Our rehabilitation research group works with stroke survivors who can still close the left hand but can't open it.
We need a wearable hand exoskeleton glove that opens the hand on command and can buzz the fingers as a cue.

1. Volume: about 10 a year. This is a middle-priced product, so we won't pay for tooling.
2. It opens the four fingers from a full fist (90° at knuckles and middle joints) to straight, and never further. The wearer does the closing.
3. Each finger gets a pull of 25 N for the seconds of an opening, and 10 N for any length of time. Throughout the movement this must overcome 0.3 N m of muscle tone at the middle joint.
4. The hand opens within 3 s at half that pull and within 8 s at the full pull.
5. The thumb opens through at least 50° and stays open without drawing on the battery.
6. The wrist is held straight.
7. It fits an adult arm: forearm 56 mm wide at the wrist and 68 mm higher up, hand 90 mm wide, fingers 19 mm thick and 15.5 mm at the tips, with knuckles 24 mm apart, thumb 19 mm thick. It adjusts to each wearer's finger spread with hand tools.
8. Each finger has its own vibration cue, which can be disconnected and serviced at the hand without soldering.
9. Everything worn weighs less than 450 g, and nothing stands more than 60 mm off the forearm's skin.
10. Its own battery lasts for a one-hour session of 100 openings at half pull, and charges by USB-C.
11. Open and close commands come by radio from our existing muscle-signal band.
12. One blow of up to 60 N on a stop button halts all movement, and a second blow must not restart it. A helper can free fingers and thumb by hand without power.
13. It is used indoors and dry, with the arm on a table.

---

## What the hand asks for

Four fingers at 25 N make 100 N. Since the wearer closes the hand, the device only has to pull, and cords can do that. From fist to straight each finger takes up an estimated 54 to 60 mm of cord. The cords fan out, so their common hook needs about 69 mm of travel.

The middle joint sets the lever. A cord lying on the skin passes about 9 mm from the joint's axis, and 25 N × 9 mm is only 0.22 N m. The cord must therefore be lifted off the finger.

## Four fingers, one motor

| Question | Option | Result at the brief's limits |
|---|---|---|
| Structure | Hinged links beside the fingers | Knuckles 24 mm apart and fingers 19 mm thick leave 5 mm for two neighbours' hinge plates. Rejected |
| | Cords, with the wearer's bones as links | Only thin straps between the fingers, no axes to align. Chosen |
| Finger drive | Four small linear actuators | 15 mm wide each, so 60 mm side by side on a 56 mm wrist. Rejected |
| | One winch with shared cords | One motor in line with the forearm. Chosen |
| Thumb drive | A branch of the winch | Couldn't stay open while the fingers close. Rejected |
| | Actuator with self-locking screw | Holds without power. Chosen |

Index and middle finger hang on the two ends of one cord, ring and little finger on another. Both cords run freely through the loops of a short stem, and the stem runs through the hook's front eye. The fingers thus share the pull, and a slack one can go ahead of a stiff one. When the stem has run out, a stiff pair gets 50 N each, so guides and levers are sized for 50 N. For the wearer that is twice the brief's pull. Whether a finger may take it is a question to the group, still open; if not, the stem must be longer than its 20 mm.

## A 5 mm spool

I allow 15 % loss between spool and hook. The 0.8 mm cord on a 5 mm barrel pulls at a radius of 2.9 mm, so 100 N needs 100 / 0.85 × 2.9 mm = 0.34 N m. On a 10 mm barrel it would be 0.64 N m, just above the gearmotor's stall torque of 0.63 N m.

| Case | Needed | Available |
|---|---|---|
| Opening, 25 N a finger | 0.34 N m | 0.40 N m at the current limit |
| Holding, 10 N a finger | 0.14 N m | 0.15 N m rated |

The motor is a bought 12 V, 25 mm gearmotor with a 46.85:1 spur gearbox and an encoder. The stroke takes 69 / (2π × 2.9) = 3.8 turns, or 1.5 s at the free speed of 150 rpm. I estimate 2.4 s against 50 N and 5.5 s against 100 N.

At the current limit the spool pulls 138 N and the hook gets 117 N. The cord is rated at 600 N, which leaves room for knots. A 683 ball bearing carries the spool's far end, so the gearbox bush doesn't take the whole side load.

The cord drops from the spool, turns forward round a 3 mm steel pin and runs in a tunnel under the motor. At the front it rises round a hardened 2 mm pin, which is also the hook's hard stop. That pin is free only over the 3 mm tunnel: 117 N × 3 / 4 = 88 N mm, or about 110 MPa.

## Lifting the cord off the finger

Each fingertip piece is a saddle over the last two bones with a lever, whose eye lies 17 mm above the finger's axis. With the finger straight, the cord passes at least 16 mm from the middle joint of the index and middle fingers: 25 × 16 = 0.40 N m. The ring finger's lever leans by 30°, which leaves about 14 mm, or 0.35 N m. On the little finger, whose lever leans sideways and stands nearer its funnel, the same lever would leave about 12 mm, or 0.30 N m, with nothing to spare. That finger has a piece of its own, whose eye lies 19 mm up: about 14 mm, or 0.35 N m. It takes up about 3 mm more cord, which is under 1 mm at the hook. At 50 N the taller lever's root, about 9 × 4 mm, sees 50 × 7.75 / 54 = 7 MPa.

Behind the knuckles each cord runs through a funnel on a curved crossbar. A funnel slides along the bar's slot, turns on one screw and is locked by a second. An aluminium bead on each finger's cord, 5 mm wide, stops in its funnel, whose bore is 2.6 mm. The fitter clamps it on so that this happens at the straight finger, and the knot of the finger's loop lies close behind it.

## Carrying the pull to the arm

A 2 mm aluminium plate runs from the forearm to the back of the hand and holds the wrist straight. It ends in a fork that six screws hold to the printed hand piece. Two straps pass through ears on the plate. A strap at 60 N turns back round its bar and loads it with 114 N. On a bar 3 × 2 mm over a 25 mm slot that gives about 170 MPa, against a yield of 276 MPa.

## The thumb

A bought actuator with 20 mm stroke and 45 N peak hangs in cords between the plate's rear ear and the thumb splint. About 4 mm tightens the cords and 16 mm turns the thumb. Two passive cords from the hand piece hold the thumb opposite the fingers.

## Making ten a year

No piece justifies a mould.

| Pieces | Material | Process | What it asks of the shape |
|---|---|---|---|
| Splint | Aluminium 6061-T6 | Laser, then milling | Flat; countersinks from one side |
| Motor bracket | Aluminium 5052-H32 | Laser, one bend | Holes near the bend drilled afterwards |
| Hubs, spool | Aluminium 6061-T6; stainless 303 | Turning | Round, with cross holes and flats added |
| S-hook | Stainless spring steel 301 | Wire bending | One wire in one plane |
| Cradle, guard, end bracket, hand piece, lugs, cartridge, case | PETG | Filament printing | A flat face to print on; springs along the layers |
| Crossbar, funnels | PLA, stiffer than PETG | Filament printing | Funnels stand on end for a round bore |
| Fingertip pieces, thumb splint, stop button | Tough resin | Resin printing | Small curved bodies in one piece |
| Straps, bands, pouch | Fabric | Cutting, sewing | Strips |
| Pad, liners | Foam | Cutting | Sheet |

## Wires across two joints

The battery, controller and stop button sit in a 44 × 44 × 22 mm pack on the upper arm, which keeps their mass off the forearm. The ribbon hangs in a loop that pays out as the elbow straightens, and a keeper sewn to the arm band takes its pull. The two in-line connectors under the rear strap differ in rows and pitch, so they can't be crossed.

At the hand, a sliding cartridge carries a small board with four sockets, one for each 10 mm coin motor. A 50 °C cut-out on the motor's can is wired into its lead.

## Assembly and service

1. Press guide pin, bearing and spool into the end bracket on the bench, and wind on the cord.
2. Lay the 2 mm pin in the cradle, where the motor bracket will trap it. Screw cradle and gearmotor to the splint, slide on the encoder guard, then fit the end bracket. Tighten the spool's set screw last, so that no axial force is locked in between bearing and gearbox.
3. Thread the ribbon and the thumb's passive cords through the hand piece while its underside is open. Fit funnels, crossbar and cartridge, screw the hand piece to the splint and glue on the pad.
4. Thread and sew the straps, build the pack, slip a bead on each finger's cord, tie the cords.
5. With the fingers hooked in, hold each finger straight and its cord taut, push the bead home in the funnel and mark the cord at the bead's front. No tool reaches the bead there, so bend the finger, clamp the bead at the mark and try it by hand. Only then jog the winch to the straight hand and confirm that as zero.

The end bracket comes off together with the spool. The cartridge unlatches with a blade from below.

## Check against the brief

| Need | Verdict |
|---|---|
| 10 a year, middle price | No tooling; not costed, so parts and hours must be priced before release |
| Fist to straight, no further | To be tested; depends on where the fitter sets the beads. A knot tied late would overstretch a finger, so a clamped bead wider than the funnel's bore is the stop, set on the straight finger and tried by hand before the winch pulls. Its grip is to be tested, and so is its run over knuckle and motor pocket, since a fist draws it 54 to 60 mm out. The hook has just the estimated 69 mm to its hard stop; if the measured need is more, its way must be lengthened |
| 25 N and 10 N a finger | **Missed** narrowly at 25 N: the controller holds the hook to 100 N, and friction in the funnels takes a part of that; 10 N to be tested, with 44 / 4 = 11 N at the hook. The controller must add the funnels' measured loss to its 100 N, and the parts sized for 50 N then need checking again. At the 117 N limit the stroke would take an estimated 10 s, or 15 s on a low cell. There about 105 N already uses up the 8 s, so a loss of more than 5 % needs a stronger motor |
| 0.3 N m at the middle joint | **Missed** in a full fist, about 0.22 N m; straight, 0.40 N m on index and middle finger and about 0.35 N m on ring and little finger |
| 3 s and 8 s | To be tested; estimated 2.4 s and 5.5 s, or 6.8 s on a low cell, without the funnels' loss and the slides' added travel |
| Thumb 50°, held without power | Self-locking screw; estimated 58°, to be tested |
| Wrist straight | Held by the plate; how far it bends under the full pull is to be tested |
| Fit and finger spread | Met for the sizes given: saddles for 15.5 mm tips, a splint for a 19 mm thumb, straps that close by hook and loop; funnels slide and turn by hex key, on 88 mm of slot for knuckles 3 × 24 = 72 mm across |
| Vibration, serviceable | Met: four plugs and a sliding cartridge; a motor is changed together with its finger band |
| Under 450 g | To be weighed |
| Under 60 mm high | Met: 40 mm to the guard's top and 53 mm to the motor leads, from the skin |
| 100 openings in an hour | To be tested; the 2 Wh cell gives an estimated 120 at half pull, 70 at full, before brake, slides and higher pull take their share. If they need more than a sixth of the charge, the cell must grow |
| USB-C charging, radio commands | Planned for the controller board, whose charging socket, charger and radio aren't drawn; to be tested with the band |
| Stop and release | **Missed** in part: a push cuts the drives' power and only a pull resets it, but the winch has no brake, so stiff fingers can draw it back; slipped knots with tails free fingers and thumb, to be tested under load. The winch needs a brake that closes without power, at some cost in length, weight and charge; its room above the hook's way is still to be shown. A 60 N blow lands on about 30 mm² of the case, or 2 MPa, and the pack's hook patch holds 26 × 38 × 0.1 = 99 N |
| Indoors, dry | Met; nothing is sealed. On the table the arm is drawn on its elbow, with the forearm raised 6°; if it is to lie flat, the thumb's leads must be moved from under it |

The main weakness is the closed fist. The funnels end just above the knuckles, so the lever arms shrink as the fingers bend, and a very stiff fist must first be eased open by hand. Beyond about 56° of bend the cords also touch the skin over the middle joints. A thin cord under load can cut there, so a curved slide over each joint must hold it clear of the skin and more than 0.3 N m / 25 N = 12 mm from the axis; friction, added hook travel and the room under the little finger's lever are to be worked out. The straight little finger's cord runs above any such slide, so there its taller lever must do the work. Under four 25 N pulls the funnels sink by an estimated 0.5 to 0.8 mm. Whether the saddles creep back along the fingers needs a test.

I haven't yet put slides, brake or the higher pull into the model that follows. All three hold up its release.

design.py (build123d, millimetres) builds the pieces and their assembly, and ends with product, the parts list, where each made piece names the folder of its shop programs. Its other words: bodies: what moves as one, the first standing still; joins: how the copies of a body hold; joints: a tree, each at 0 in the pose drawn; holds_by: the pair that keeps a setting, or hand, or load; stops: copies that meet at the end of a range; couples: gears, screws, belts and cables; cables: drawn only; order: each copy with the way it comes from, and how far; show: about six seconds of the product at work; stands: false if it is held, hung or bolted down; mounted: what a wall, door or bench holds; slack: loose by nature, but captive; prop: only held or worked on; yearly: how many are made in a year; spec: the ratings, loads, sizes and flows of such a product; drives: what moves each axis; tools: tool points with their payload; unit: two parts of one bought reducer or screw. Part 1 of 4:

FILE: design.py
"""Tendon-driven hand orthosis with finger vibration, worn on a left arm.

One winch on a forearm splint straightens four fingers through cords, funnels and fingertip levers; a linear actuator
opens the thumb; a coin motor buzzes on each finger. The orthosis has no finger hinges: its links are the wearer's
bones, for which a jointed arm stands in as a prop.
Sizes are given from the splint: x along it toward the fingers, y toward the little finger, z from its top face.
"""

from collections import namedtuple
from itertools import pairwise
from math import acos, asin, atan2, copysign, cos, degrees, dist, hypot, pi, radians, sin, sqrt, tan

from build123d import *


CUT = Mode.SUBTRACT
AXIS = [(0, 0)]
RAISED = 6
SLIDE_PLAY, LEAD_IN = 0.25, 0.3  # of printed fits, and at the mouths of seats

# ---- Fasteners
M2, M3, M2_CLEAR, M3_CLEAR, M2_SINK, M2_BORE = 2, 3, 2.4, 3.4, 4.5, 4.2
INSERT_D, INSERT_L, INSERT_HOLE_L = 3, 3, 3.6
NUT_AF, NUT_H, SQUARE_NUT_H = 4, 1.6, 1.2
WASHER_D, WASHER_BORE, WASHER_T = 7, 2.2, 0.5
SET_SCREW_L = 6
KNURL_OVER, KNURL_L = 0.09, 3.5  # pins in plastic hold by a knurl at the end that goes in last
CONTACT_GRIP = 0.04  # a plug is so much larger than its socket's springs

# ---- Splint and pad
SPLINT_T, SPLINT_W, SPLINT_X, SPLINT_CORNER = 2, 28, -2, 1.5
EAR_XS, EAR_L, EAR_W = (15.5, 100), 29, 35.4
EAR_BAR, SLOT_W, SLOT_L, SLOT_CORNER = 3, 2.2, 25, 0.8
BAR_Y = (EAR_W - EAR_BAR) / 2
SPARE_HOLES, SPARE_D = [(123, -7), (123, 7)], 2.5
HAND_SCREWS = [(156.5, -5.5), (156.5, 5.5)]
# The splint ends in a fork under the hand piece, with a prong screwed to each side of the cartridge's slot
TONGUE, TONGUE_GAP = [(151, -14), (161.5, -31), (175.5, -30), (175.5, -21), (172, -3), (172, 19), (161, 17.5), (158, 14)], (166, -21, -3)
TONGUE_SCREWS, TONGUE_HOLE_L = [(163.5, -1), (164.5, -27.5), (172, -25.5), (168, 14.5)], 5
PAD_T, PAD_W, PAD_X, PAD_HAND, PAD_CORNERS, PAD_HOLE = 4, 24, (5.5, 160), (151, 190, -19, 11), (3, 6), 5
PAD_NOTCH = (166, 179, -19, -3.5)  # the socket's shield comes out here
SKIN = -SPLINT_T - PAD_T

# ---- Gearmotor: 25D x 64, 46.85:1, 48-count encoder without its cap
FACE_X, AXIS_Z = 39, 21
GEARBOX_D, GEARBOX_L, GEARBOX_SEAMS, GEARBOX_WALL = 25, 21, (4, 16.5), 0.7
CAN_D, CAN_L, CAN_WALL, CAN_SEAM = 24.4, 30, 0.8, 48.5
BOSS_D, BOSS_L, FACE_HOLES = 7, 2.5, 17
SHAFT_D, SHAFT_L, SHAFT_FLAT = 4, 12.5, 1.5
ENCODER_D, ENCODER_Z, ENCODER_T, MAGNET_D, MAGNET_Z, MOTOR_L = 21, 52, 1.2, 13, (59, 63), 64
MOTOR_PLUG = (12, 4, 3.8)
CUTOUT_L, CUTOUT_T, CUTOUT_ARC, CUTOUT_Z, CUTOUT_CLOCK = 13.5, 2.4, 12, 29, -115  # thermal cut-out on the can's far side
MODULE, MOTOR_TEETH, WHEEL_TEETH, PINION_TEETH, OUTPUT_TEETH = 0.4, 12, 22, 10, 24
GEAR_Z, GEAR_STEP, GEAR_FACE, GEAR_PIN_D, ROTOR_SHAFT_D, BUSH_PLAY = 4.3, 2.4, 1.8, 2, 2, 0.05
GEAR_ROOM = (GEARBOX_SEAMS[0], GEAR_Z + 5 * GEAR_STEP + 0.2)
GEAR_PIN_R = MODULE * (MOTOR_TEETH + WHEEL_TEETH) / 2
GEAR_PIN_Y = MODULE * (PINION_TEETH + WHEEL_TEETH) / 4
GEAR_PINS = [(-sqrt(GEAR_PIN_R**2 - GEAR_PIN_Y**2), side * GEAR_PIN_Y) for side in (1, -1)]

# ---- Motor bracket, cradle and encoder guard
BRACKET_T, BRACKET_W, BRACKET_L, BRACKET_R, BRACKET_BORE, BRACKET_CORNER = 2, 27, 52, 2, 7.4, 3
NOTCH_X, NOTCH_PITCH, NOTCHES, NOTCH_W, NOTCH_Y, NOTCH_CORNER = 47.5, 6.35, 6, 2.6, 11, 0.8
MOTOR_SCREWS = [(NOTCH_X + k * NOTCH_PITCH, side * NOTCH_Y) for k in (1, 5) for side in (-1, 1)]
CRADLE_T, CRADLE_W, CRADLE_X = 4.5, 25, (30, 89.5)
BRACKET_X, BRACKET_TOP = FACE_X - BRACKET_T, CRADLE_T + BRACKET_T
WALL_X, WALL_W, WALL_TOP, WALL_SHOULDER, WALL_SLOT, WALL_SLOT_Z = 33.3, 19, 21, (9, 13), 7.6, 8
BLOCK_X, BLOCK_TOP, BLOCK_PLAY = (CRADLE_X[1], 99), 14, 0.4
GUARD_D, GUARD_X, GUARD_BORE, GUARD_FLOOR, GUARD_CHAMFER = 28, (95.5, 107), 22, 3, 1
GUARD_FLAT, GUARD_FLAT_Y, GUARD_STEP = 12.4, (-4, 8), (97.5, 30)
GUARD_SCREWS = [(sum(BLOCK_X) / 2, side * 9.2) for side in (-1, 1)]
TUNNEL_W, TUNNEL_H = 3, 3.2  # the cord's way under the motor
# The S-hook's way under the encoder is open up to the motor and flared to the guard's face: it passes at any roll
GARAGE_W, GARAGE_H, GARAGE_FLARE, GARAGE_CORNER = 12, 12.5, (2, 1.5), 1
FAIRLEAD_D, FAIRLEAD_L, FAIRLEAD_X, FAIRLEAD_PLAY = 2, 16, 79.8, 0.1  # the cord rises from this pin, and the hook stops on it
FAIRLEAD_Z = CRADLE_T - FAIRLEAD_PLAY - FAIRLEAD_D / 2

# ---- End bracket
END_X, END_STEP_X, END_HIGH, END_LOW, END_CORNER = (-1, CRADLE_X[0]), 19.5, 12, 5, 1.5  # it butts on the cradle, which shares the pull
UPRIGHT_X, UPRIGHT_W = (4.2, 9.5), 22
END_SCREWS_REAR, END_SCREWS_FRONT = [(2, -6), (2, 6)], [(24.5, -7), (24.5, 7)]
SUNK_HOLES = MOTOR_SCREWS + GUARD_SCREWS + END_SCREWS_REAR + END_SCREWS_FRONT + TONGUE_SCREWS
BEARING_D, BEARING_BORE, BEARING_W, BEARING_RACE = 7, 3, 3, 4.3  # 683
BEARING_SEAT, BEARING_SHOULDER, JOURNAL_FIT = 6.95, 5.6, 0.005  # the journal is m5
GUIDE_D, GUIDE_L, GUIDE_X, GUIDE_Z = 3, 24, 16.5, 4  # the cord turns forward round this pin
WELL_X, WELL_W = 12.5, 9

# ---- Hubs, spool and cords
HUB_D, HUB_T, HUB_PCD, HUB_X, HUB_CLOCK, HUB_CLEAR, HUB_CHAMFER = 17.5, 5, 12, 27, 145, 3.2, 0.3
SPOOL_D, SPOOL_L, SPOOL_STUB, SPOOL_FIT, SPOOL_COLLAR, SPOOL_CHAMFER = 5, 12.5, 4.3, 0.02, (4.2, 0.3), 0.3
SPOOL_FLANGE = (6.4, 0.8)  # it runs flush in the upright's face, so that no turn can get past it
BEARING_SUNK = SPOOL_FLANGE[1] + SPOOL_COLLAR[1] + BEARING_W
KNOT_HOLE_D, KNOT_HOLE_Z, SPOOL_FLAT_Z = 1.5, -10.5, 0.5
MOTOR_CORD, FINGER_CORD, STAY_CORD, WOUND_TURNS, WOUND_Z = 0.8, 1.0, 1.2, 6, -12.4
WIND_R = (SPOOL_D + MOTOR_CORD) / 2
TENDON, CORD_SHARE = 100, 0.85  # newtons at the hook in the hardest pull, and the share of the spool's pull that friction leaves there
WINCH_RATED, WINCH_PEAK = 0.15, 0.4  # N m: for any time, at 0.45 A; and for the seconds of a pull, at 1.2 A
# The fingers take up 54 to 60 of cord from a fist to straight; the cords fan out, so the hook must go 69 for their mean
HOOK_TRAVEL = 69
WINCH_TURNS = HOOK_TRAVEL / (2 * pi * WIND_R)
HOOK_WIRE, HOOK_R, HOOK_SPAN, HOOK_TIP = 1.6, 2.8, 9, (2, 2.6)
HOOK_FLAT = 0.6  # each eye is closed in two strokes with this flat between them
HOOK_AT, HOOK_HEADING = (157.5, -2.5, 11.7), -8
HOOK_LOW = 4.2  # the hook's way is one straight, from where it lies slack to this height on the taut cord

# ---- Hand piece and strap lugs
HAND_BASE, HAND_TOP, HAND_ROOF, RISE_CORNER, RISE_CHAMFER = 6, 11, 2, 1, 0.7
HAND_PLAN = [(146, -16), (151, -14), (152.5, 11), (156, 13), (157.5, 20), (184, 23.5), (190, 19), (193.5, -29.5), (163, -33.5), (157, -33.5)]
HAND_RISE = [(150.5, -18.5), (160.5, -30), (179, -28.5), (179, -2), (174.5, -2), (174.5, 1), (166, 1), (158.5, -10.5)]
RIBBON_AT, RIBBON_WAY, RIBBON_W = (155.5, -24.3), 41, 11.2
# The made-up ribbon goes in socket first, down a tunnel that is shut all round, to a room behind the shield
RIBBON_H, RIBBON_DIP, RIBBON_TUNNEL, WIRE_ROOM, POCKET_TOP = 5.6, 6, (-6, 14), (13, 21), 8
STAY_ANCHORS, KNOT_POCKET = [(163.5, -17), (160, 12.5)], (4, 3)  # each thumb stay is knotted under its hole
PALM_YAW, PALM_LINE, PALM_PINS, WRIST_LUG = 8, (173, -5), (-29.5, 29), (150, -28, 219)
LUGS = [(PALM_LINE[0] - v * sin(radians(PALM_YAW)), PALM_LINE[1] + v * cos(radians(PALM_YAW)), PALM_YAW + way)
        for v, way in zip(PALM_PINS, (-90, 90))] + [WRIST_LUG]
LUG_Z, LUG_T, LUG_W, LUG_EDGE, LUG_CORNER = 2.5, 3.6, 19, 1.2, 1.8
LUG_FRAME, LUG_FRAME_W, LUG_SLOT, LUG_SLOT_W, LUG_BAR = (3.6, 13.1), 25, (6, 9), 21, 3.9
LUG_BAR_X = LUG_SLOT[1] + LUG_BAR / 2
LUG_PIN_D, LUG_PIN_L, LUG_BORE, LUG_PIN_SIDES = 1.5, 28, 1.7, (1, 1, -1)  # each pin goes in from this side of its fork
FORK_W, FORK_X, FORK_ROOT, FORK_CORNER = 4.5, (-8, 3.2), -2.4, 1.4

# ---- Cartridge, connector board and socket shield; all lie under the hand piece and the crossbar
CARTRIDGE_X, CARTRIDGE_Y, CARTRIDGE_W, CARTRIDGE_FLOOR, CARTRIDGE_WALL = (179.3, 196), -5.5, 30.5, 1.4, 4
CARTRIDGE_SIDES = (CARTRIDGE_Y - CARTRIDGE_W / 2, CARTRIDGE_Y + CARTRIDGE_W / 2)
RIB_Z, RIB_OUT, RIB_LEAD, HOOD_X, HOOD_Y, HOOD_TOP = (-0.5, 2), 1, 0.8, (174.8, 179.5), -1.7, 7.6
RELIEF_Z, RELIEF_ROUND, CARTRIDGE_SLOT, NUT_SEAT_Z, NAIL_NICK = -0.8, 1.3, 3, 0.2, (192.5, 194, 5, 1.2)
LATCH_T, LATCH_ROOT, LATCH_BARB, LATCH_XS, CATCH_PLAY = 0.9, 194, 1, (2.4, 2.9), 0.1  # a blade frees the latch from below
LINK_BOARD, LINK_X, LINK_HOLES = (15, 26), 187.3, [(-3.8, 2.2), (-3.8, 9.6)]
PCB_T, PCB_HOLE, PCB_KEEP, PCB_CORNER = 1.2, 2.2, 5.6, 1
HEADER_PITCH, HEADER_WAYS, HEADER_PIN, HEADER_AT = 2.54, 4, 0.64, (-3.3, -6.5)  # 2 x 4 right-angle header, at its first row of pads
HEADER_BODY, HEADER_TIP = (4.04, 6.58), 12.58
SOCKET_L, SOCKET_HALF, SOCKET_PLAY, DOOR_W = 8.5, (HEADER_WAYS * HEADER_PITCH / 2, HEADER_PITCH), 0.1, 11.2
SOCKET_X = LINK_X + HEADER_AT[0] - HEADER_BODY[1]
SOCKET_Y, SOCKET_Z = CARTRIDGE_Y + HEADER_AT[1], CARTRIDGE_FLOOR + PCB_T + HEADER_PITCH
SHIELD_WALL, SHIELD_GAP, SHIELD_ARM, SHIELD_FOOT, SHIELD_PLAY = 1, 0.8, 0.9, (-1.9, -0.8), 0.2
SHIELD_BARB, SHIELD_CATCH, SHIELD_RAMP, SHIELD_END, SHIELD_LIP = 0.75, 6.2, 1.6, 0.9, 0.6
SHIELD_HALF, SHIELD_L = SOCKET_HALF[0] + SOCKET_PLAY + SHIELD_WALL + SHIELD_GAP + SHIELD_ARM, SOCKET_L + 2 * (SOCKET_PLAY + SHIELD_END)
SOCKET_FACE = HEADER_BODY[1] + SHIELD_END + SOCKET_PLAY
PICO_X, PICO_YS, PICO_PITCH, PICO_BODY = 2.9, (-9, -3, 3, 9), 1.25, (-1, 4.5, 4.25, 3.5)  # PicoBlade 2-way sockets

# ---- Crossbar and funnels
BAR_R, BAR_CENTRE, BAR_ENDS, BAR_SLOT = 200, (-15.5, -22), (-9.4, 18.9), (-7.3, 17.8)
BAR_W, BAR_T, BAR_CORNER, BAR_CHAMFER = 17, 4.6, 7, 0.5
GROOVE_W, GROOVE_H = 4.3, 1.4  # keeps the funnels' square nuts from turning, so that one key sets them from above
POST_YS, POST_OFFSET, POST_W, POST_L, POST_CORNER, POST_SINK = (-26.3, 14.5), 5.5, 5.4, 8, 1, 3.5
FUNNEL_L, FUNNEL_W, FUNNEL_H, FUNNEL_CHAMFER = 18, 15, 9, (2, 3)
FUNNEL_AXIS, FUNNEL_BORE, FUNNEL_ENTRY, FUNNEL_SLIT, FUNNEL_SCREWS, FUNNEL_SLOT = 5.5, 2.6, 0.7, 0.8, 7, 12
TUBE_D, TUBE_END, TUBE_RELIEF = 12.6, 18.5, 2.5
MOUTH_D, MOUTH_BORE, MOUTH_LIP, MOUTH_FLARE, MOUTH_EDGE = 15.4, 12.2, 3, 1.5, 1.2
# Each funnel: y of its pivot screw, its heading, and the side on which that screw lies
FUNNELS = [(-32.5, -8, 1), (-12, 8, 1), (8, 15, -1), (37.5, 23, 1)]

# Rows: x, middle y, width, top z, bottom z
ARM_ROWS = [(-106, -7, 80, -10, -88), (-70, -3, 82, -6, -85), (-35, 1, 79, -6, -77), (5, 4, 68, -6, -66), (29, 4, 68, -6, -66),
            (57, 5.5, 62, -6, -57), (85, 4, 56, -6, -50), (110, 4, 56, -6, -50), (126, 2, 57, -6, -47), (142, -1, 72, -6, -42),
            (157, -4.2, 90, -6, -33), (173, -2, 90, -6, -33), (189, 0.2, 90, -6, -33), (198, -2, 84, -8, -31), (204, -6, 68, -13, -26)]
ARM_ROUND, ARM_STEPS = 0.45, 45
ELBOW, ELBOW_R, UPPER_ARM_R, UPPER_ARM_L = (-106, -8, -49), 44, 42, 150
UPPER_ARM_WAY, PACK_WAY = (0.04, 0.77, -0.64), (0.92, -0.28, -0.28)
THENAR, THENAR_R = (134, -21, -33), 17
# Knuckle x, y; heading; first bone; the two splinted bones; roll of the lever; places of the band and of the saddle;
# skew of the middle joint's axis, by which a spread finger closes beside its neighbour
Finger = namedtuple("Finger", "name x y heading first last roll band saddle skew")
FINGERS = [Finger("index", 198.5, -32.5, -11, 42, 54, 0, 25, 10, -0.1), Finger("middle", 199.5, -7.5, 1, 50, 60, 26, 29, 11, 0),
           Finger("ring", 194.5, 17, 5, 40, 62, 30, 24, 8, 0), Finger("little", 186, 39, 10, 31, 50, 24, 17, 5.5, 0)]
KNUCKLE_Z, KNUCKLE_R, FIRST_R, PIP_R, LAST_R, JOINT_GAP = -19, 9.7, 9.3, 8.8, 7.75, 0.3
FLEXED, FINGER_RANGE = 9, 90
THUMB_AT, THUMB_TURN, THUMB_BALL, THUMB_R = (151, -47, -40), (-47, 5, 60), 13, 9.5
THUMB_AXIS = (0.5, -0.7, -0.4)  # its saddle joint gives way square to the actuator's pull
THUMB_FIRST, THUMB_LAST, THUMB_BEND, THUMB_BEND_R, THUMB_RANGE = 41, 34, 37, 14, 58

# ---- Fingertip pieces
LINER_T, LINER_L, LINER_X, SHELL_T, SADDLE_ARC, SADDLE_L = 1.5, 34, -0.8, 2, 45, 40
SADDLE_R = LAST_R + LINER_T
LEVER_T, LEVER_EYE, LEVER_HOLE, LEVER_SINK, LEVER_CORNER = 4, (-5, 17), 2, 2.8, 1.5  # the eye lies 17 from the finger's axis
LEVER_SIDE = [(0.5, 10.5), (9, 10.5), (9, 13), (-4.5, 22.5), (-10, 20), (-8.5, 14.5)]
LEVER_FOOT, LITTLE_RISE = 13, 2  # above its foot the little finger's lever is so much taller, as it leans and stands near its funnel
LEVER_EYES = [LEVER_EYE] * 3 + [(LEVER_EYE[0], LEVER_EYE[1] + LITTLE_RISE)]
NOSE_X, NOSE_W, NOSE_Z, NOSE_EDGE, NOSE_BEVEL, NOSE_HOLE = 26, 16, (5.5, 12.6), 3.2, (4, 2), (33, 1.5)
PATCH_T, PATCH_X, PATCH_ARC, PATCH_NOTCH, PATCH_CORNER = 0.8, (0, 24.5), 38, (9.5, 24), 2.4
PATCH_R = SADDLE_R + SHELL_T
# Under the strap the patch turns round both edges of the saddle, at this angle from the top and this radius, into a wing
PATCH_EDGE, PATCH_BEND, PATCH_WING = 44, 1.2, 4.5
COIN_D, COIN_T = 10, 3  # vibration motor

# ---- Thumb splint
THUMB_SHELL_T, THUMB_ARC, THUMB_SPLINT_X, THUMB_SPLINT_END, THUMB_SPLINT_CORNER = 3, 42, 14, 27, 3.5
THUMB_EYE_X, THUMB_EYE_Z, THUMB_EYE_D, THUMB_EYE_BORE, THUMB_POST_W = (15, 21), 16.8, 6, 2.6, 5
HORN_SIDE = [(-4.5, 11.5), (4, 12), (3.5, 14.5), (-7, 23.5), (-12, 19.5), (-6.5, 14.5)]
HORN_EYE, HORN_T, HORN_CORNER = (-7.5, 19), 5, 1.2
STAY_HOLE, STAY_HOLE_D = (23, 4.5), 1.6
THUMB_LINER_L, THUMB_LINER_XS = 21, (15, 5)

# ---- Thumb actuator: 20 mm stroke, with potentiometer
# It hangs nearly in line between the rear ear and the thumb: 4 of the stroke tighten its cords and 16 turn the thumb,
# from a pinch on the index to 70 degrees off the forearm
ACTUATOR_AT, ACTUATOR_HEADING, ACTUATOR_DIP, STROKE = (87.5, -45.5, -31), -21.5, 4.5, 20
ROD_RANGE = (-12, STROKE - 12)
ACTUATOR_L, ACTUATOR_W, ACTUATOR_Z, BARREL_R, ACTUATOR_WALL = 37, 15, (-16, -2.5), 5.6, 1
ACTUATOR_SCREWS = [(x, y) for y in (-6.1, 6.1) for x in (8, 34.5)]
EYE_W, EYE_L, EYE_HOLE, REAR_EYE, ROD_EYE = 6.4, 6.5, 3, -3.2, 59.5
ROD_D, ROD_END = 6, 62
ROD_NUT, NUT_FRONT = (7.6, 6), 34
LEAD_D, LEAD_PITCH, LEAD_WHEEL, PINION_D = 3, 0.8, (8.4, 1.3, 3.3), 10
ACTUATOR_MOTOR_Z, ACTUATOR_MOTOR_X, ACTUATOR_MOTOR = -9.3, (4.5, 13, 29), (12, 9.2)
FLAT_AT, FLAT_TO, FLAT_L, FLAT_W, FLAT_T = (0, -2, -14), (34.5, -22, -60), 59, 6, 0.3

# ---- Arm pack
CASE_W, CASE_L, CASE_H, CASE_R, CASE_CHAMFER = 44, 44, 22, 3.5, 0.6
CASE_WALL, CASE_FLOOR, CASE_SPLIT, CASE_LIP, CASE_PLAY = 2, 1.4, 7.9, (0.9, 1.6), 0.2
CASE_SLOT, CASE_SEAM_Z, CASE_SEAM = (-15.5, 10), 15.5, (0.6, 0.3)
BOARD_W, BOARD_Z, CASE_POST_D, CASE_TAP_L = 39, 3, 5.6, 5
BOARD_TOP, BOARD_TONGUE = BOARD_Z + PCB_T, (-13.5, 9.5, 2)  # the tongue carries charging socket and power switch out to the slot
BOARD_HOLES = [(x, y) for x in (-16.5, 16.5) for y in (-16.5, 16.5)]
CASE_SCREWS = [(x, CASE_L / 2 + y) for x, y in BOARD_HOLES]
USB_X, POWER_X = -7.5, 4.5  # USB-C socket and slide switch
# The cell lies in a tray over the board's parts. A frame of foam in the lid holds it down by its rim and leaves it room to swell
CELL, CELL_AT, CELL_CORNER, CELL_PLAY, CELL_LEAD = (23.5, 37.4, 10.6), (-0.6, CASE_L / 2), 1.5, 0.3, (31, 15.5)
TRAY_WALL, TRAY_FLOOR, TRAY_TOP, TRAY_NOTCH, CUSHION_T, CUSHION_RIM = 0.8, 1, 18, 5, 1.5, 4
CELL_Z, TRAY_PLAN = CASE_SPLIT + TRAY_FLOOR, [size + 2 * (CELL_PLAY + TRAY_WALL) for size in CELL[:2]]
# Cell socket: JST PH, 3 ways, top entry, at its middle pad
CELL_SOCKET, CELL_PITCH, PH_X, PH_L, PH_H, PH_WALL, PH_FLOOR, PH_MATED = (-16.6, 15.5), 2, (-1.7, 2.8), 7.9, 6, 0.5, 1.2, 8
# Harness header: JST PUD, 2 x 10, side entry
PORT_PITCH, PORT_WAYS, PORT_PIN, PORT_AT, PORT_BLANK = 2, 10, 0.5, (13, 20), 8
PORT_BODY, PORT_W, PORT_H, PORT_FLOOR, PORT_TIP, PORT_TAIL, PORT_HOLE = (3, 12.2), 22, 7.2, 5.5, 10.5, 3, 0.75
PLUG_W, PLUG_Z, PLUG_BACK, PLUG_PLAY, PLUG_KEYS, PLUG_KEY = 20.4, (0.9, 5.9), 17.5, 0.1, (-8, 6), (1, 0.6)
CATCH_X, CATCH_H, PLUG_LATCH_W, PLUG_LATCH_T, PLUG_LATCH_POST = 10.6, 0.6, 4, 0.8, (14.5, 15.7)
# Its two bosses stand in a second tongue of the board, which lies on a sill of the case; the lid's window holds the shroud down
PORT_BOSSES, PORT_BOSS_D, PORT_BOSS_L, PORT_BOSS_HOLE, PORT_SEAT_W = [(9.7, -9.9), (9.7, 9.9)], 1.55, 2, 1.65, 23.6
PORT_MOUTH = PORT_AT[0] + PORT_BODY[1]
# Stop button on the end that faces the elbow. It is pushed to stop and pulled to release, and throws a slide switch
STOP_X, STOP_TRAVEL, STOP_BAR, STOP_STEM_W, STOP_T = 8.5, 2, (34.5, 7), 5, CASE_SPLIT - BOARD_TOP - 2 * SLIDE_PLAY
STOP_CAP_D, STOP_CAP_T, STOP_NECK_D, STOP_NECK_L, STOP_Z = 12, 3, 8, 2.5, (BOARD_TOP + CASE_SPLIT) / 2
# Stop switch: C&K JS202011AQN, from the middle of its face; its knob, its slider and its two rows of pads
SWITCH_AT, SWITCH_BODY, SWITCH_WALL = (STOP_X - STOP_BAR[1] / 2 - SLIDE_PLAY, 36.5), (4, 9, 3.5), 0.5
SWITCH_KNOB, SWITCH_SLIDER, SWITCH_PADS = (2, 1.5), (2, 5), (3.65, 2.5)
# Pockets in the floor under the pins of harness header, cell socket and stop switch: place and size
PIN_RELIEFS = [((PORT_AT[0] + PORT_PITCH / 2, PORT_AT[1]), (4.6, 20.6)), (CELL_SOCKET, (2.6, 6.6)),
               ((SWITCH_AT[0] - SWITCH_BODY[0] / 2, SWITCH_AT[1]), (5.6, 7.4))]
PIN_RELIEF_DEPTH, PACK_END, PACK_TAB_X = 0.6, 99, -9
CASE_PATCH, POUCH_PATCH = (26, 38), (17, 18)  # hook tape under the case and under the pouch's tab

# ---- In-line connectors under the rear strap. The two differ in rows and pitch, so neither plug enters the other's socket
Joiner = namedtuple("Joiner", "ways rows pitch angle")
BUZZ, DRIVE = Joiner(8, 1, 2.54, 52), Joiner(6, 2, 2, 45)
JOINER_L, JOINER_NOSE, JOINER_WALL, JOINER_BARB = 11, 5, 0.6, (-3.2, -1.4, 3)

STRAP_T, TAPE_T, FACING_T, NAP = 1.5, 1, 0.5, 0.06  # NAP lies between two layers of one strap
STRETCH, PULLED = 0.1, 0.3  # a band, and a forearm strap, lie this much closer than what they grip
THREAD, STITCH, STITCH_DIP = 0.6, 2.6, 0.8
FOREARM_STRAP_W, REAR_STRAP_X, FRONT_STRAP_X, RIBBON_ANGLE = 20, 17, 98, 58
# A forearm strap's second layer bulges over the harness: its height and its angle from the top, on the near and the far side
REAR_BULGES, FRONT_BULGES, BULGE_SHIFT = [(9, BUZZ.angle), (9.4, DRIVE.angle)], [(5.8, RIBBON_ANGLE), (5.8, DRIVE.angle)], 3
HOOK_LAP, HOOK_MARGIN = 10, 0.5  # the hook tab runs so far along the arm's underside, and lies so far inside the strap's edges
PALM_LAP, WRIST_TAB = 16, (250, 370)  # so far the palm strap's hook tab runs under the hand; between these headings the wrist strap's
KNEE_ANGLE = -16  # a finger strap's free end lies on its hook patch to this angle past the top, and folds back there
PALM_STRAP_W, BAND_W, FINGER_STRAP_W, FACING_W, TIP_LOOP_W, THUMB_STRAP_W = 20, 16, 14.5, 13.5, 8, 10.5
FINGER_STRAP_X, TIP_LOOP_X, THUMB_STRAP_XS = 17, 32, (31.5, 10)
ARM_BAND_W, ARM_BAND_AT, BAND_LOOP_W, TAB_W = 50, 85, 38, 19
BAND_START, KEEPER_W, KEEPER_AT, KEEPER_ANGLE = 140, 8, 72, -12  # the band's inner end, and the ribbon's keeper under the arm
POUCH_X, POUCH_NOTCH, POUCH_NOTCH_FOOT = 1.5, (32.5, 14.5), CASE_W / 2 - CASE_R - 0.5
BAND_R, BAND_TOP, LAP = FIRST_R - STRETCH, UPPER_ARM_R + TAPE_T, TAPE_T + 0.1
COIN_Z = BAND_R + TAPE_T
# A path is a row of wheels (u, v, r) that a strap's skin side runs round: r > 0 turns left, r < 0 right, 0 is an end
SADDLE_EDGES = [(side * (PATCH_R - PATCH_BEND + NAP) * sin(radians(PATCH_EDGE)), (PATCH_R - PATCH_BEND + NAP) * cos(radians(PATCH_EDGE)))
                for side in (-1, 1)]
FINGER_WRAP = [(*SADDLE_EDGES[0], PATCH_BEND + PATCH_T), (0, 0, LAST_R - STRETCH), (*SADDLE_EDGES[1], PATCH_BEND + PATCH_T)]
WRIST_WHEEL = (-8.6, THENAR[2] - 1.3, THENAR_R + 0.6)
BAND_PATH = [(-BAND_R, 0.6, 0), (0, 0, BAND_R), (-LAP, 0, BAND_R), (-BAND_R - LAP, -5, 0)]
POCKET_PATH = [(COIN_Z, -1, 0), (0, 0, COIN_Z), (7, 11.8, 1.5), (-7.5, 11.8, 1.5), (-COIN_Z - LAP, -1, 0)]
TIP_LOOP_PATH = [(-NOSE_W / 2, 9.5, 0), (0, NOSE_W / 2 - LAST_R, NOSE_W / 2), (NOSE_W / 2, 9.5, 0)]
THUMB_STRAP_PATH = [(11.4, 2.8, 0), (0, 4, 11.4), (0, 0, THUMB_R - STRETCH), (0, 4, 11.4 + LAP), (1, 26, 0)]
BAND_TAIL_PATH = [(176, 47.7, 0), (158, 37.1, 8), (138, 34.5, 0)]
KEEPER_PATH = [(12, 0, 0), (8.5, 2, -2), (4.5, 0.8, 1.2), (-4.5, 0.8, 1.2), (-8.5, 2, -2), (-12, 0, 0)]
POUCH_UNDER, TAB_Z = -PATCH_T - TAPE_T, CASE_H + TAPE_T + PATCH_T
TAB_PATH = [(CASE_L, POUCH_UNDER, 0), (CASE_L - 1, TAB_Z - 1, 1), (CASE_L - 15, TAB_Z + 2, -2), (CASE_L - 1, TAB_Z + 3.3, 0)]


# ======================================================================== Paths of straps and wire


def headings(path):
    """The direction, in radians, of each straight between two wheels."""
    return [atan2(v1 - v0, u1 - u0) - asin((r1 - r0) / hypot(u1 - u0, v1 - v0)) for (u0, v0, r0), (u1, v1, r1) in pairwise(path)]


def rim(wheel, heading, out=0.0):
    """Where a strap that runs at that heading lies on a wheel, out from its skin side."""
    u, v, r = wheel
    return u + (r + out) * sin(heading), v - (r + out) * cos(heading)


def onward(point, length, heading):
    return point[0] + length * cos(heading), point[1] + length * sin(heading)


def turns(path):
    """The angle, in radians, by which the strap turns at each inner wheel; left is positive."""
    return [(b - a) % (2 * pi) if wheel[2] > 0 else -((a - b) % (2 * pi)) for wheel, (a, b) in zip(path[1:], pairwise(headings(path)))]


def legs(path):
    """Each straight's first wheel, last wheel, heading and length, and the turn that follows it."""
    return [(start, wheel, way, dist(rim(start, way), rim(wheel, way)), turn)
            for (start, wheel), way, turn in zip(pairwise(path), headings(path), turns(path) + [0])]


def point_along(path, distance, out):
    """The point so far along a path's skin side, and out from it."""
    for start, wheel, way, straight, turn in legs(path):
        if distance <= straight or not turn:
            return onward(rim(start, way, out), distance, way)
        distance -= straight
        if distance <= turn * wheel[2]:
            return rim(wheel, way + distance / wheel[2], out)
        distance -= turn * wheel[2]


def trace(path, out=0.0):
    """Draws the straights and arcs of a path into the open BuildLine."""
    ways = headings(path)
    for (start, end), way in zip(pairwise(path), ways):
        Line(rim(start, way, out), rim(end, way, out))
    for wheel, way, turn in zip(path[1:], ways, turns(path)):
        ThreePointArc(*(rim(wheel, way + turn * share, out) for share in (0, 0.5, 1)))


def strap_section(path, thickness, under=0.0):
    ways = headings(path)
    with BuildSketch() as section:
        with BuildLine():
            trace(path, under)
            trace(path, under + thickness)
            for end, way in ((path[0], ways[0]), (path[-1], ways[-1])):
                Line(rim(end, way, under), rim(end, way, under + thickness))
        make_face()
    return section.sketch


def strap(path, width, thickness, under=0.0):
    """A strip laid along a path in XY, its width centred on z = 0."""
    with BuildPart() as strip:
        extrude(strap_section(path, thickness, under), amount=width / 2, both=True, dir=(0, 0, 1))
    return strip.part


def flipped(path):
    """The same wheels on the other side of v, passed in the other order."""
    return [(-u, v, r) for u, v, r in reversed(path)]


def arm_corners(x):
    """Middle y, half the flat across, z of the upper and lower corner centres, and their radius, in the arm's row nearest x."""
    _, y, width, top, bottom = min(ARM_ROWS, key=lambda row: abs(row[0] - x))
    r = ARM_ROUND * min(width, top - bottom)
    return y, width / 2 - r, top - r, bottom + r, r


def strap_end(wheel, heading, length):
    """The end of a path, so far on from a wheel."""
    return *onward(rim(wheel, heading), length, heading), 0


def forearm_path(x, bulges):
    """Under the arm, up through both ears, and back down over the harness. The near end closes by its hook tab; the far end is sewn."""
    y, flat, high, low, r = arm_corners(x)
    r, bend, halves = r - PULLED, hypot(EAR_BAR, SPLINT_T) / 2 + NAP + STRAP_T, []
    for corner, (lift, angle), (tab, way, run) in zip((y - flat, -y - flat), bulges, ((PATCH_T, 180, HOOK_LAP), (0, 170, 2))):
        neck = high + sqrt((r + bend) ** 2 + 2**2 - (BAR_Y + corner) ** 2)
        lap = (corner, low, -r - 2 * STRAP_T - tab - NAP)
        bulge = (*onward((corner, high), BULGE_SHIFT, radians(90 + angle)), BULGE_SHIFT - r - lift)
        halves.append([strap_end(lap, radians(way), -run), lap, bulge, (-BAR_Y, -SPLINT_T / 2, -bend), (-BAR_Y, neck, -bend),
                       (corner, high, r), (corner, low, r)])
    return halves[0] + flipped(halves[1])


def forearm_tab_path(path):
    """Between a forearm strap's near end and its first layer."""
    corner = path[6]
    return [strap_end(corner, headings(path)[1] + pi, -1), corner, strap_end(corner, 0, HOOK_LAP + 1)]


def doubled(wheel, tab):
    """The wheel of a strap's second layer, which runs the other way and lies on its first one or on a hook tab."""
    return *wheel[:2], -wheel[2] - 2 * STRAP_T - tab - NAP


def lug_loop(pin, wheels, tab, heading, run):
    """A band's end, from its tip at that heading: up the outside of the wheels, round a lug's bar, and down them on the skin."""
    bar, lap = (-pin - LUG_BAR_X, LUG_Z, -LUG_BAR / 2 - NAP - STRAP_T), [doubled(wheel, tab) for wheel in reversed(wheels)]
    return [strap_end(lap[0], radians(heading), -run), *lap, bar, *wheels]


def palm_wheels(side):
    """The upper and the lower corner of one side of the hand, as if it were the near one."""
    y, flat, high, low, r = arm_corners(PALM_LINE[0])
    return [(-side * (y - PALM_LINE[1]) - flat, z, r - STRETCH) for z in (high, low)]


def palm_path():
    """Under the palm and back through both lugs. The near end is sewn; the far end closes by its hook tab."""
    near = lug_loop(-PALM_PINS[0], palm_wheels(-1), 0, 180, 2)
    return near + flipped(lug_loop(PALM_PINS[1], palm_wheels(1), PATCH_T, 180, PALM_LAP + HOOK_MARGIN))


def palm_tab_path():
    (u, high, r), corner = palm_wheels(1)
    return flipped([(u - r, high, 0), corner, strap_end(corner, 0, PALM_LAP)])


def wrist_path(lap=(22, 38), bend=10):
    """From its hook tab round the third lug and the ball of the thumb to the underside of the palm strap, where it is sewn."""
    under = ARM_ROWS[-3][4] + STRETCH - STRAP_T
    return lug_loop(0, [WRIST_WHEEL], PATCH_T, WRIST_TAB[1] - 180, 2) + [(lap[0], under - bend, -bend), (lap[1], under, 0)]


def wrist_tab_path():
    return [strap_end(WRIST_WHEEL, radians(WRIST_TAB[0]), -1), WRIST_WHEEL, strap_end(WRIST_WHEEL, radians(WRIST_TAB[1]), 1)]


def patch_path():
    """From the far wing over the saddle to the near one."""
    (near, far), (down, up) = [(*edge, PATCH_BEND) for edge in SADDLE_EDGES], headings(FINGER_WRAP)
    return [strap_end(far, up, -PATCH_WING), far, (0, 0, PATCH_R), near, strap_end(near, down, PATCH_WING)]


def finger_strap_path(angle, near_tail, far_tail):
    """From the near wing round the finger and over the patch, where it folds back; both spare ends stand off as tails at that angle."""
    way, crown, bend = radians(angle), PATCH_R + PATCH_T, 2 * TAPE_T + FACING_T
    knee = onward((0, 0), crown + bend + NAP, radians(90 - KNEE_ANGLE))
    over, fold = (*knee, bend + NAP), (*knee, -bend)
    return [strap_end(over, way + pi, -near_tail), over, *FINGER_WRAP, (0, 0, crown), fold, strap_end(fold, way, far_tail)]


def hook_path():
    eye = [(HOOK_SPAN / 2, -HOOK_FLAT / 2, HOOK_R), (HOOK_SPAN / 2, HOOK_FLAT / 2, HOOK_R), (*HOOK_TIP, 0)]
    return [(-u, -v, -r) for u, v, r in reversed(eye)] + eye


def pouch_path(seam=0.2):
    half = [(seam, -PATCH_T, 0), *((CASE_W / 2 - CASE_R - STRETCH, v, CASE_R) for v in (CASE_R - PATCH_T, CASE_H - CASE_R))]
    return half + flipped(half)


def arm_band_path(corner=5, tail=24):
    """Round the arm, flat through the pouch's loop, and on over its hook tab and its own first end."""
    r, x = UPPER_ARM_R - STRETCH, BAND_LOOP_W / 2 + 1
    return [strap_end((0, 0, r), radians(BAND_START + 90), -1), (0, 0, r), (x, BAND_TOP - corner, corner), (-x, BAND_TOP - corner, corner),
            (0, 0, r + STRAP_T + PATCH_T + NAP), (-r - 1.8, -tail, 0)]


def band_tab_path(path):
    """Where the arm band's outer end lies on its inner one."""
    arm, (start, end) = path[1], headings(path)[-2:]
    return [strap_end(arm, start + 0.05, -1), arm, strap_end(arm, end, 1)]


def band_loop_path(seam=0.2):
    half = [(-seam, STRAP_T, 0), (-ARM_BAND_W / 2 - 2, STRAP_T - LAP, LAP)]
    return half + flipped(half)


FINGER_STRAP_PATH, INDEX_STRAP_PATH, PATCH_PATH = finger_strap_path(42, 30, 36), finger_strap_path(48, 12, 22), patch_path()
REAR_PATH, FRONT_PATH = forearm_path(REAR_STRAP_X, REAR_BULGES), forearm_path(FRONT_STRAP_X, FRONT_BULGES)
HOOK_PATH, POUCH_PATH, ARM_BAND_PATH = hook_path(), pouch_path(), arm_band_path()


# ======================================================================== Sketch helpers


def span(x0, x1, y0, y1, radius=0.0, mode=Mode.ADD):
    """A rectangle between two corners, in the open sketch."""
    with Locations(((x0 + x1) / 2, (y0 + y1) / 2)):
        if radius:
            RectangleRounded(abs(x1 - x0), abs(y1 - y0), radius, mode=mode)
        else:
            Rectangle(abs(x1 - x0), abs(y1 - y0), mode=mode)


def outline(points, mode=Mode.ADD):
    """A polygon through the points, in the open sketch."""
    points = list(points)
    area = sum(a[0] * b[1] - b[0] * a[1] for a, b in pairwise(points + points[:1]))
    Polygon(*(points if area > 0 else points[::-1]), align=None, mode=mode)


def block(x0, x1, y0, y1, z0, z1, mode=Mode.ADD):
    """A box between two corners, in the open part."""
    with Locations(((x0 + x1) / 2, (y0 + y1) / 2, (z0 + z1) / 2)):
        Box(abs(x1 - x0), abs(y1 - y0), abs(z1 - z0), mode=mode)


def rounds(points, d, z0, z1, mode=Mode.ADD):
    """Upright pins or holes at the points, in the open part."""
    with Locations(*[(x, y, (z0 + z1) / 2) for x, y in points]):
        Cylinder(d / 2, abs(z1 - z0), mode=mode)


def level(z):
    return Plane.XY.offset(z)


def across(x):
    """The plane across X at x; its sketch has y to the right and z up."""
    return Plane.YZ.offset(x)


def turned(profile):
    """The half section (r, z) of a piece that is round about Z."""
    with BuildSketch(Plane.XZ) as section:
        outline(profile)
    return section.sketch


def arch(plane, r0, r1, half_angle):
    """A band of a ring, centred on the top."""
    with BuildSketch(plane) as band:
        Circle(r1)
        Circle(r0, mode=CUT)
        reach = 2 * r1
        outline([(0, 0), (reach * tan(radians(half_angle)), reach), (-reach * tan(radians(half_angle)), reach)], Mode.INTERSECT)
    return band.sketch


def along_x(d, x0, x1, z=0.0, mode=Mode.ADD):
    """A round body or bore along X, in the open part."""
    with Locations(Pos((x0 + x1) / 2, 0, z) * Rot(0, 90, 0)):
        Cylinder(d / 2, x1 - x0, mode=mode)


# ======================================================================== Standard parts


def cap_screw(d, length, head, high, key):
    with BuildPart() as screw:
        revolve(turned([(0, -length), (0.38 * d, -length), (d / 2, 0.12 * d - length), (d / 2, 0), (head / 2, 0), (head / 2, 0.9 * high),
                        (0.46 * head, high), (0, high)]))
        with BuildSketch(level(high)):
            RegularPolygon(key / 2, 6, major_radius=False)
        extrude(amount=-0.55 * high, mode=CUT)
    return screw.part


def dome_screw(d, length, head, high, key=0.0):
    """A button head with a hexagon socket, or without a key a pan head with a cross recess."""
    with BuildPart() as screw:
        rounds(AXIS, d, -length, 0)
        chamfer(screw.edges().sort_by(Axis.Z)[0], 0.12 * d)
        rounds(AXIS, head, 0, high)
        fillet(screw.edges().sort_by(Axis.Z)[-1], (0.85 if key else 0.55) * high)
        with BuildSketch(level(high)):
            if key:
                RegularPolygon(key / 2, 6, major_radius=False)
            else:
                Rectangle(0.5 * head, 0.12 * head)
                Rectangle(0.12 * head, 0.5 * head)
        extrude(amount=-0.6 * high, mode=CUT)
    return screw.part


def sunk_screw(length, d=M2, head=4.48, key=1.3):
    with BuildPart() as screw:
        revolve(turned([(0, -length), (0.4 * d, -length), (d / 2, 0.1 * d - length), (d / 2, (d - head) / 2), (head / 2, 0), (0, 0)]))
        with BuildSketch():
            RegularPolygon(key / 2, 6, major_radius=False)
        extrude(amount=-0.8, mode=CUT)
    return screw.part


def make_set_screw(d=M3, length=SET_SCREW_L, key=1.5):
    with BuildPart() as screw:
        rounds(AXIS, d, -length, 0)
        chamfer(screw.edges().sort_by(Axis.Z)[0], 0.12 * d)
        with BuildSketch():
            RegularPolygon(key / 2, 6, major_radius=False)
        extrude(amount=-2, mode=CUT)
    return screw.part


def nut(sides, high):
    with BuildPart() as part:
        with BuildSketch():
            RegularPolygon(NUT_AF / 2, sides, major_radius=False, rotation=45 if sides == 4 else 0)
            Circle(M2 / 2, mode=CUT)
        extrude(amount=high)
    return part.part


def ring(outer, bore, z0, z1):
    with BuildPart() as part:
        rounds(AXIS, outer, z0, z1)
        rounds(AXIS, bore, z0, z1, CUT)
    return part.part


def dowel(d, length):
    with BuildPart() as pin:
        rounds(AXIS, d, 0, length)
        chamfer(pin.edges().filter_by(GeomType.CIRCLE), 0.1 * d)
    return pin.part


def knurled_pin(d, length):
    """The knurl, at z = 0, is a plain band of its outer size."""
    with BuildPart() as pin:
        rounds(AXIS, d, 0, length)
        chamfer(pin.edges().sort_by(Axis.Z)[-1], 0.1 * d)
        rounds(AXIS, d + KNURL_OVER, 0, KNURL_L)
    return pin.part


# ======================================================================== Splint and winch


def plate_plan():
    """The splint's outline without its ears and the gap of its fork."""
    with BuildSketch() as plan:
        outline([(SPLINT_X, SPLINT_W / 2), (SPLINT_X, -SPLINT_W / 2), *TONGUE])
    return plan.sketch


def splint_plan():
    """The blank as the laser leaves it: outline and strap slots."""
    with BuildSketch() as plan:
        add(plate_plan())
        span(TONGUE_GAP[0], SOCKET_X, *TONGUE_GAP[1:], mode=CUT)
        fillet(plan.vertices(), SPLINT_CORNER)
        with Locations(*[(x, 0) for x in EAR_XS]):
            RectangleRounded(EAR_L, EAR_W, SPLINT_CORNER)
            with GridLocations(0, EAR_W - 2 * EAR_BAR - SLOT_W, 1, 2):
                RectangleRounded(SLOT_L, SLOT_W, SLOT_CORNER, mode=CUT)
    return plan.sketch


def make_splint():
    with BuildPart() as splint:
        extrude(splint_plan(), amount=-SPLINT_T)
        rounds(SPARE_HOLES, SPARE_D, -SPLINT_T, 0, CUT)
        rounds(HAND_SCREWS, M2, -SPLINT_T, 0, CUT)  # tapped
        with Locations(*[Pos(x, y, -SPLINT_T) * Rot(180, 0, 0) for x, y in SUNK_HOLES]):
            CounterSinkHole(M2_CLEAR / 2, M2_SINK / 2, SPLINT_T, 90)  # for ISO 10642 screws from the arm's side
    return splint.part


def pad_plan():
    with BuildSketch() as plan:
        span(*PAD_X, -PAD_W / 2, PAD_W / 2, PAD_CORNERS[0])
        span(*PAD_HAND, PAD_CORNERS[1])
        span(*PAD_NOTCH, mode=CUT)
        with Locations(*END_SCREWS_FRONT, TONGUE_SCREWS[0]):  # every screw comes out with the pad left on
            Circle(PAD_HOLE / 2, mode=CUT)
        with Locations(*[(x, y + copysign(PAD_HOLE, y)) for x, y in MOTOR_SCREWS + GUARD_SCREWS]):
            SlotCenterToCenter(2 * PAD_HOLE, PAD_HOLE, rotation=90, mode=CUT)
    return plan.sketch


def make_pad():
    with BuildPart() as pad:
        extrude(pad_plan(), amount=PAD_T)
    return pad.part


def notches():
    """The row of screw notches down both edges of bracket and cradle."""
    reach = BRACKET_W / 2 - NOTCH_Y
    with BuildSketch() as cuts:
        with Locations((NOTCH_X + (NOTCHES - 1) * NOTCH_PITCH / 2, 0)), GridLocations(NOTCH_PITCH, BRACKET_W, NOTCHES, 2):
            SlotCenterToCenter(2 * reach, NOTCH_W, rotation=90)
    return cuts.sketch


def bracket_foot():
    with BuildSketch() as foot:
        span(FACE_X + BRACKET_R, BRACKET_X + BRACKET_L, -BRACKET_W / 2, BRACKET_W / 2)
        fillet(foot.vertices().group_by(Axis.X)[-1], BRACKET_CORNER)
        add(notches(), mode=CUT)
        mouths = foot.vertices().filter_by_position(Axis.X, NOTCH_X - NOTCH_W, NOTCH_X + (NOTCHES - 1) * NOTCH_PITCH + NOTCH_W).group_by(Axis.Y)
        fillet(mouths[0] + mouths[-1], NOTCH_CORNER)
        span(FAIRLEAD_X + FAIRLEAD_D, GUARD_X[1], -GARAGE_W / 2, GARAGE_W / 2, GARAGE_CORNER, CUT)  # headroom for the S-hook
    return foot.sketch


def bracket_face():
    """The upright leg, with y to the right and z up."""
    with BuildSketch() as face:
        span(-BRACKET_W / 2, BRACKET_W / 2, BRACKET_TOP + BRACKET_R, AXIS_Z)
        with Locations((0, AXIS_Z)):
            Circle(BRACKET_W / 2)
        span(-BRACKET_W, BRACKET_W, 0, BRACKET_TOP + BRACKET_R, mode=CUT)
        with Locations((0, AXIS_Z)):
            Circle(BRACKET_BORE / 2, mode=CUT)
    return face.sketch

def make_motor_bracket():
    with BuildPart() as bracket:
        extrude(level(CRADLE_T) * bracket_foot(), amount=BRACKET_T)
        extrude(across(BRACKET_X) * bracket_face(), amount=BRACKET_T)
        with BuildSketch(Plane.XZ):
            with Locations((FACE_X + BRACKET_R, BRACKET_TOP + BRACKET_R)):
                Circle(BRACKET_R + BRACKET_T)
                Circle(BRACKET_R, mode=CUT)
            span(BRACKET_X, FACE_X + BRACKET_R, CRADLE_T, BRACKET_TOP + BRACKET_R, mode=Mode.INTERSECT)
        extrude(amount=BRACKET_W / 2, both=True)
        with BuildSketch(across(BRACKET_X)):  # the gearbox's two M3 holes, 17 apart
            with Locations((0, AXIS_Z - FACE_HOLES / 2), (0, AXIS_Z + FACE_HOLES / 2)):
                Circle(M3_CLEAR / 2)
        extrude(amount=BRACKET_T, mode=CUT)
    return bracket.part


def make_cradle():
    half = CRADLE_W / 2
    with BuildPart() as cradle:
        with BuildSketch():
            span(*CRADLE_X, -half, half)
            add(notches(), mode=CUT)
        extrude(amount=CRADLE_T)
        with BuildSketch(across(WALL_X)):  # the fork that backs the bracket
            side = [(half, CRADLE_T), (half, WALL_SHOULDER[0]), (WALL_W / 2, WALL_SHOULDER[1]), (WALL_W / 2, WALL_TOP)]
            outline(side + [(-y, z) for y, z in reversed(side)])
            with Locations((0, WALL_TOP)):
                SlotOverall(2 * (WALL_TOP - WALL_SLOT_Z), WALL_SLOT, rotation=90, mode=CUT)
        extrude(amount=BRACKET_X - SLIDE_PLAY - WALL_X)
        block(*CRADLE_X, -TUNNEL_W / 2, TUNNEL_W / 2, 0, TUNNEL_H, CUT)
        seat, reach = FAIRLEAD_D / 2 + FAIRLEAD_PLAY, FAIRLEAD_L / 2 + SLIDE_PLAY
        # the fairlead pin lies in this groove, shut in by the motor bracket, and is free only over the cord's tunnel
        ledge, ramp = FAIRLEAD_Z - FAIRLEAD_D / 2, FAIRLEAD_X + seat
        block(FAIRLEAD_X - seat, ramp, -reach, reach, ledge, CRADLE_T, CUT)
        with BuildSketch(Plane.XZ):
            outline([(ramp, CRADLE_T), (ramp, ledge), (ramp + ledge, 0), (CRADLE_X[1], 0), (CRADLE_X[1], CRADLE_T)])
        extrude(amount=GARAGE_W / 2, both=True, mode=CUT)
    return cradle.part


def make_encoder_guard():
    """Slides over the encoder's magnet from the front once the winch is down, and butts on the cradle."""
    with BuildPart() as guard:
        with BuildSketch(across(BLOCK_X[0])):  # saddle under the encoder
            span(-CRADLE_W / 2, CRADLE_W / 2, 0, BLOCK_TOP)
            with Locations((0, AXIS_Z)):
                Circle(CAN_D / 2 + BLOCK_PLAY, mode=CUT)
        extrude(amount=BLOCK_X[1] - BLOCK_X[0])
        with BuildSketch(across(GUARD_X[0])):
            with Locations((0, AXIS_Z)):
                Circle(GUARD_D / 2)
            span(*GUARD_FLAT_Y, AXIS_Z + GUARD_FLAT, AXIS_Z + GUARD_D, mode=CUT)
        extrude(amount=GUARD_X[1] - GUARD_X[0])
        chamfer(guard.faces().sort_by(Axis.X)[-1].edges().filter_by(GeomType.CIRCLE), GUARD_CHAMFER)
        along_x(GUARD_BORE, GUARD_X[0], GUARD_X[1] - GUARD_FLOOR, AXIS_Z, CUT)
        block(GUARD_X[0], GUARD_STEP[0], -GUARD_D, GUARD_D, GUARD_STEP[1], AXIS_Z + GUARD_D, CUT)  # the rim stands back from the plug
        block(BLOCK_X[0], GUARD_STEP[0], -GARAGE_W / 2, GARAGE_W / 2, 0, GARAGE_H, CUT)
        for x, (wider, higher) in ((GUARD_STEP[0], (0, 0)), (GUARD_X[1], GARAGE_FLARE)):
            with BuildSketch(across(x)):
                span(-GARAGE_W / 2 - wider, GARAGE_W / 2 + wider, 0, GARAGE_H + higher)
        loft(mode=CUT)
        rounds(GUARD_SCREWS, INSERT_D, 0, TONGUE_HOLE_L, CUT)
    return guard.part


def make_end_bracket():
    half = CRADLE_W / 2
    with BuildPart() as bracket:
        for x1, top in ((END_X[1], END_LOW), (END_STEP_X, END_HIGH)):
            with BuildSketch():
                span(END_X[0], x1, -half, half, END_CORNER)
            extrude(amount=top)
        with BuildSketch(across(UPRIGHT_X[0])):
            span(-UPRIGHT_W / 2, UPRIGHT_W / 2, END_HIGH, AXIS_Z)
            with Locations((0, AXIS_Z)):
                Circle(UPRIGHT_W / 2)
                Circle(BEARING_SHOULDER / 2, mode=CUT)
        extrude(amount=UPRIGHT_X[1] - UPRIGHT_X[0])
        with Locations(across(UPRIGHT_X[1]) * Pos(0, AXIS_Z)):  # seat of the 683 bearing
            CounterSinkHole(BEARING_SEAT / 2, BEARING_D / 2 + LEAD_IN, BEARING_SUNK, 90)
        block(WELL_X, END_STEP_X + 1, -WELL_W / 2, WELL_W / 2, 0, END_HIGH, CUT)
        block(END_STEP_X, END_X[1], -TUNNEL_W / 2, TUNNEL_W / 2, 0, TUNNEL_H, CUT)
        with BuildSketch(Plane.XZ):
            with Locations((GUIDE_X, GUIDE_Z)):
                Circle(GUIDE_D / 2)
        extrude(amount=half, both=True, mode=CUT)
        rounds(END_SCREWS_REAR + END_SCREWS_FRONT, M2_CLEAR, 0, END_HIGH, CUT)
    return bracket.part


def hub_holes(first):
    return [(HUB_PCD / 2 * cos(radians(a)), HUB_PCD / 2 * sin(radians(a))) for a in (first, first + 180)]


HUB_THROUGH, HUB_TAPPED = hub_holes(45), hub_holes(135)


def make_hub():
    """Two of these lie face to face, one turned over, so that its plain holes meet the other's tapped ones."""
    with BuildPart() as hub:
        rounds(AXIS, HUB_D, 0, HUB_T)
        rounds(AXIS, SHAFT_D, 0, HUB_T, CUT)  # 4 H7 for the gearmotor's shaft
        chamfer(hub.edges().filter_by(GeomType.CIRCLE), HUB_CHAMFER)
        rounds(HUB_THROUGH, HUB_CLEAR, 0, HUB_T, CUT)
        rounds(HUB_TAPPED, M3, 0, HUB_T, CUT)
        along_x(M3, 0, HUB_D, HUB_T / 2, CUT)  # tapped for the set screw
    return hub.part


def spool_profile():
    """(r, z) from the journal's end to the stub's end; z = 0 lies against the hub."""
    journal, stub = (BEARING_BORE + JOURNAL_FIT) / 2, (SHAFT_D - SPOOL_FIT) / 2  # for the 683 bearing and the hub's 4 H7
    barrel, flange, collar, c = SPOOL_D / 2, SPOOL_FLANGE[0] / 2, SPOOL_COLLAR[0] / 2, SPOOL_CHAMFER
    end, neck = -SPOOL_L - BEARING_SUNK, -SPOOL_L - SPOOL_FLANGE[1]
    return [(journal - c, end), (journal, end + c), (journal, end + BEARING_W), (collar, end + BEARING_W), (collar, neck), (flange, neck),
            (flange, -SPOOL_L), (barrel, -SPOOL_L), (barrel, 0), (stub, 0), (stub, SPOOL_STUB - c), (stub - c, SPOOL_STUB)]


def make_spool():
    profile = spool_profile()
    with BuildPart() as spool:
        revolve(turned([(0, profile[0][1]), *profile, (0, SPOOL_STUB)]))
        block(SHAFT_FLAT, SPOOL_D, -SPOOL_D, SPOOL_D, SPOOL_FLAT_Z, SPOOL_STUB, CUT)
        along_x(KNOT_HOLE_D, -SPOOL_D, SPOOL_D, KNOT_HOLE_Z, CUT)  # the cord's end is knotted through this hole
    return spool.part


def make_winding():
    """The turns of motor cord that lie on the spool, as rings"""
    with BuildPart() as winding:
        with BuildSketch(Plane.XZ):
            with Locations(*[(WIND_R, WOUND_Z + (k + 0.5) * MOTOR_CORD) for k in range(WOUND_TURNS)]):
                Circle(MOTOR_CORD / 2 - 0.01)
            span(SPOOL_D / 2, WIND_R, WOUND_Z, WOUND_Z + WOUND_TURNS * MOTOR_CORD)
        revolve()
    return winding.part


def make_hook():
    with BuildPart() as hook:
        with BuildLine() as path:
            trace(HOOK_PATH)
        way = headings(HOOK_PATH)[0]
        with BuildSketch(Plane(origin=HOOK_PATH[0][:2], z_dir=(cos(way), sin(way), 0))):
            Circle(HOOK_WIRE / 2)
        sweep(path=path.wire())
    return hook.part
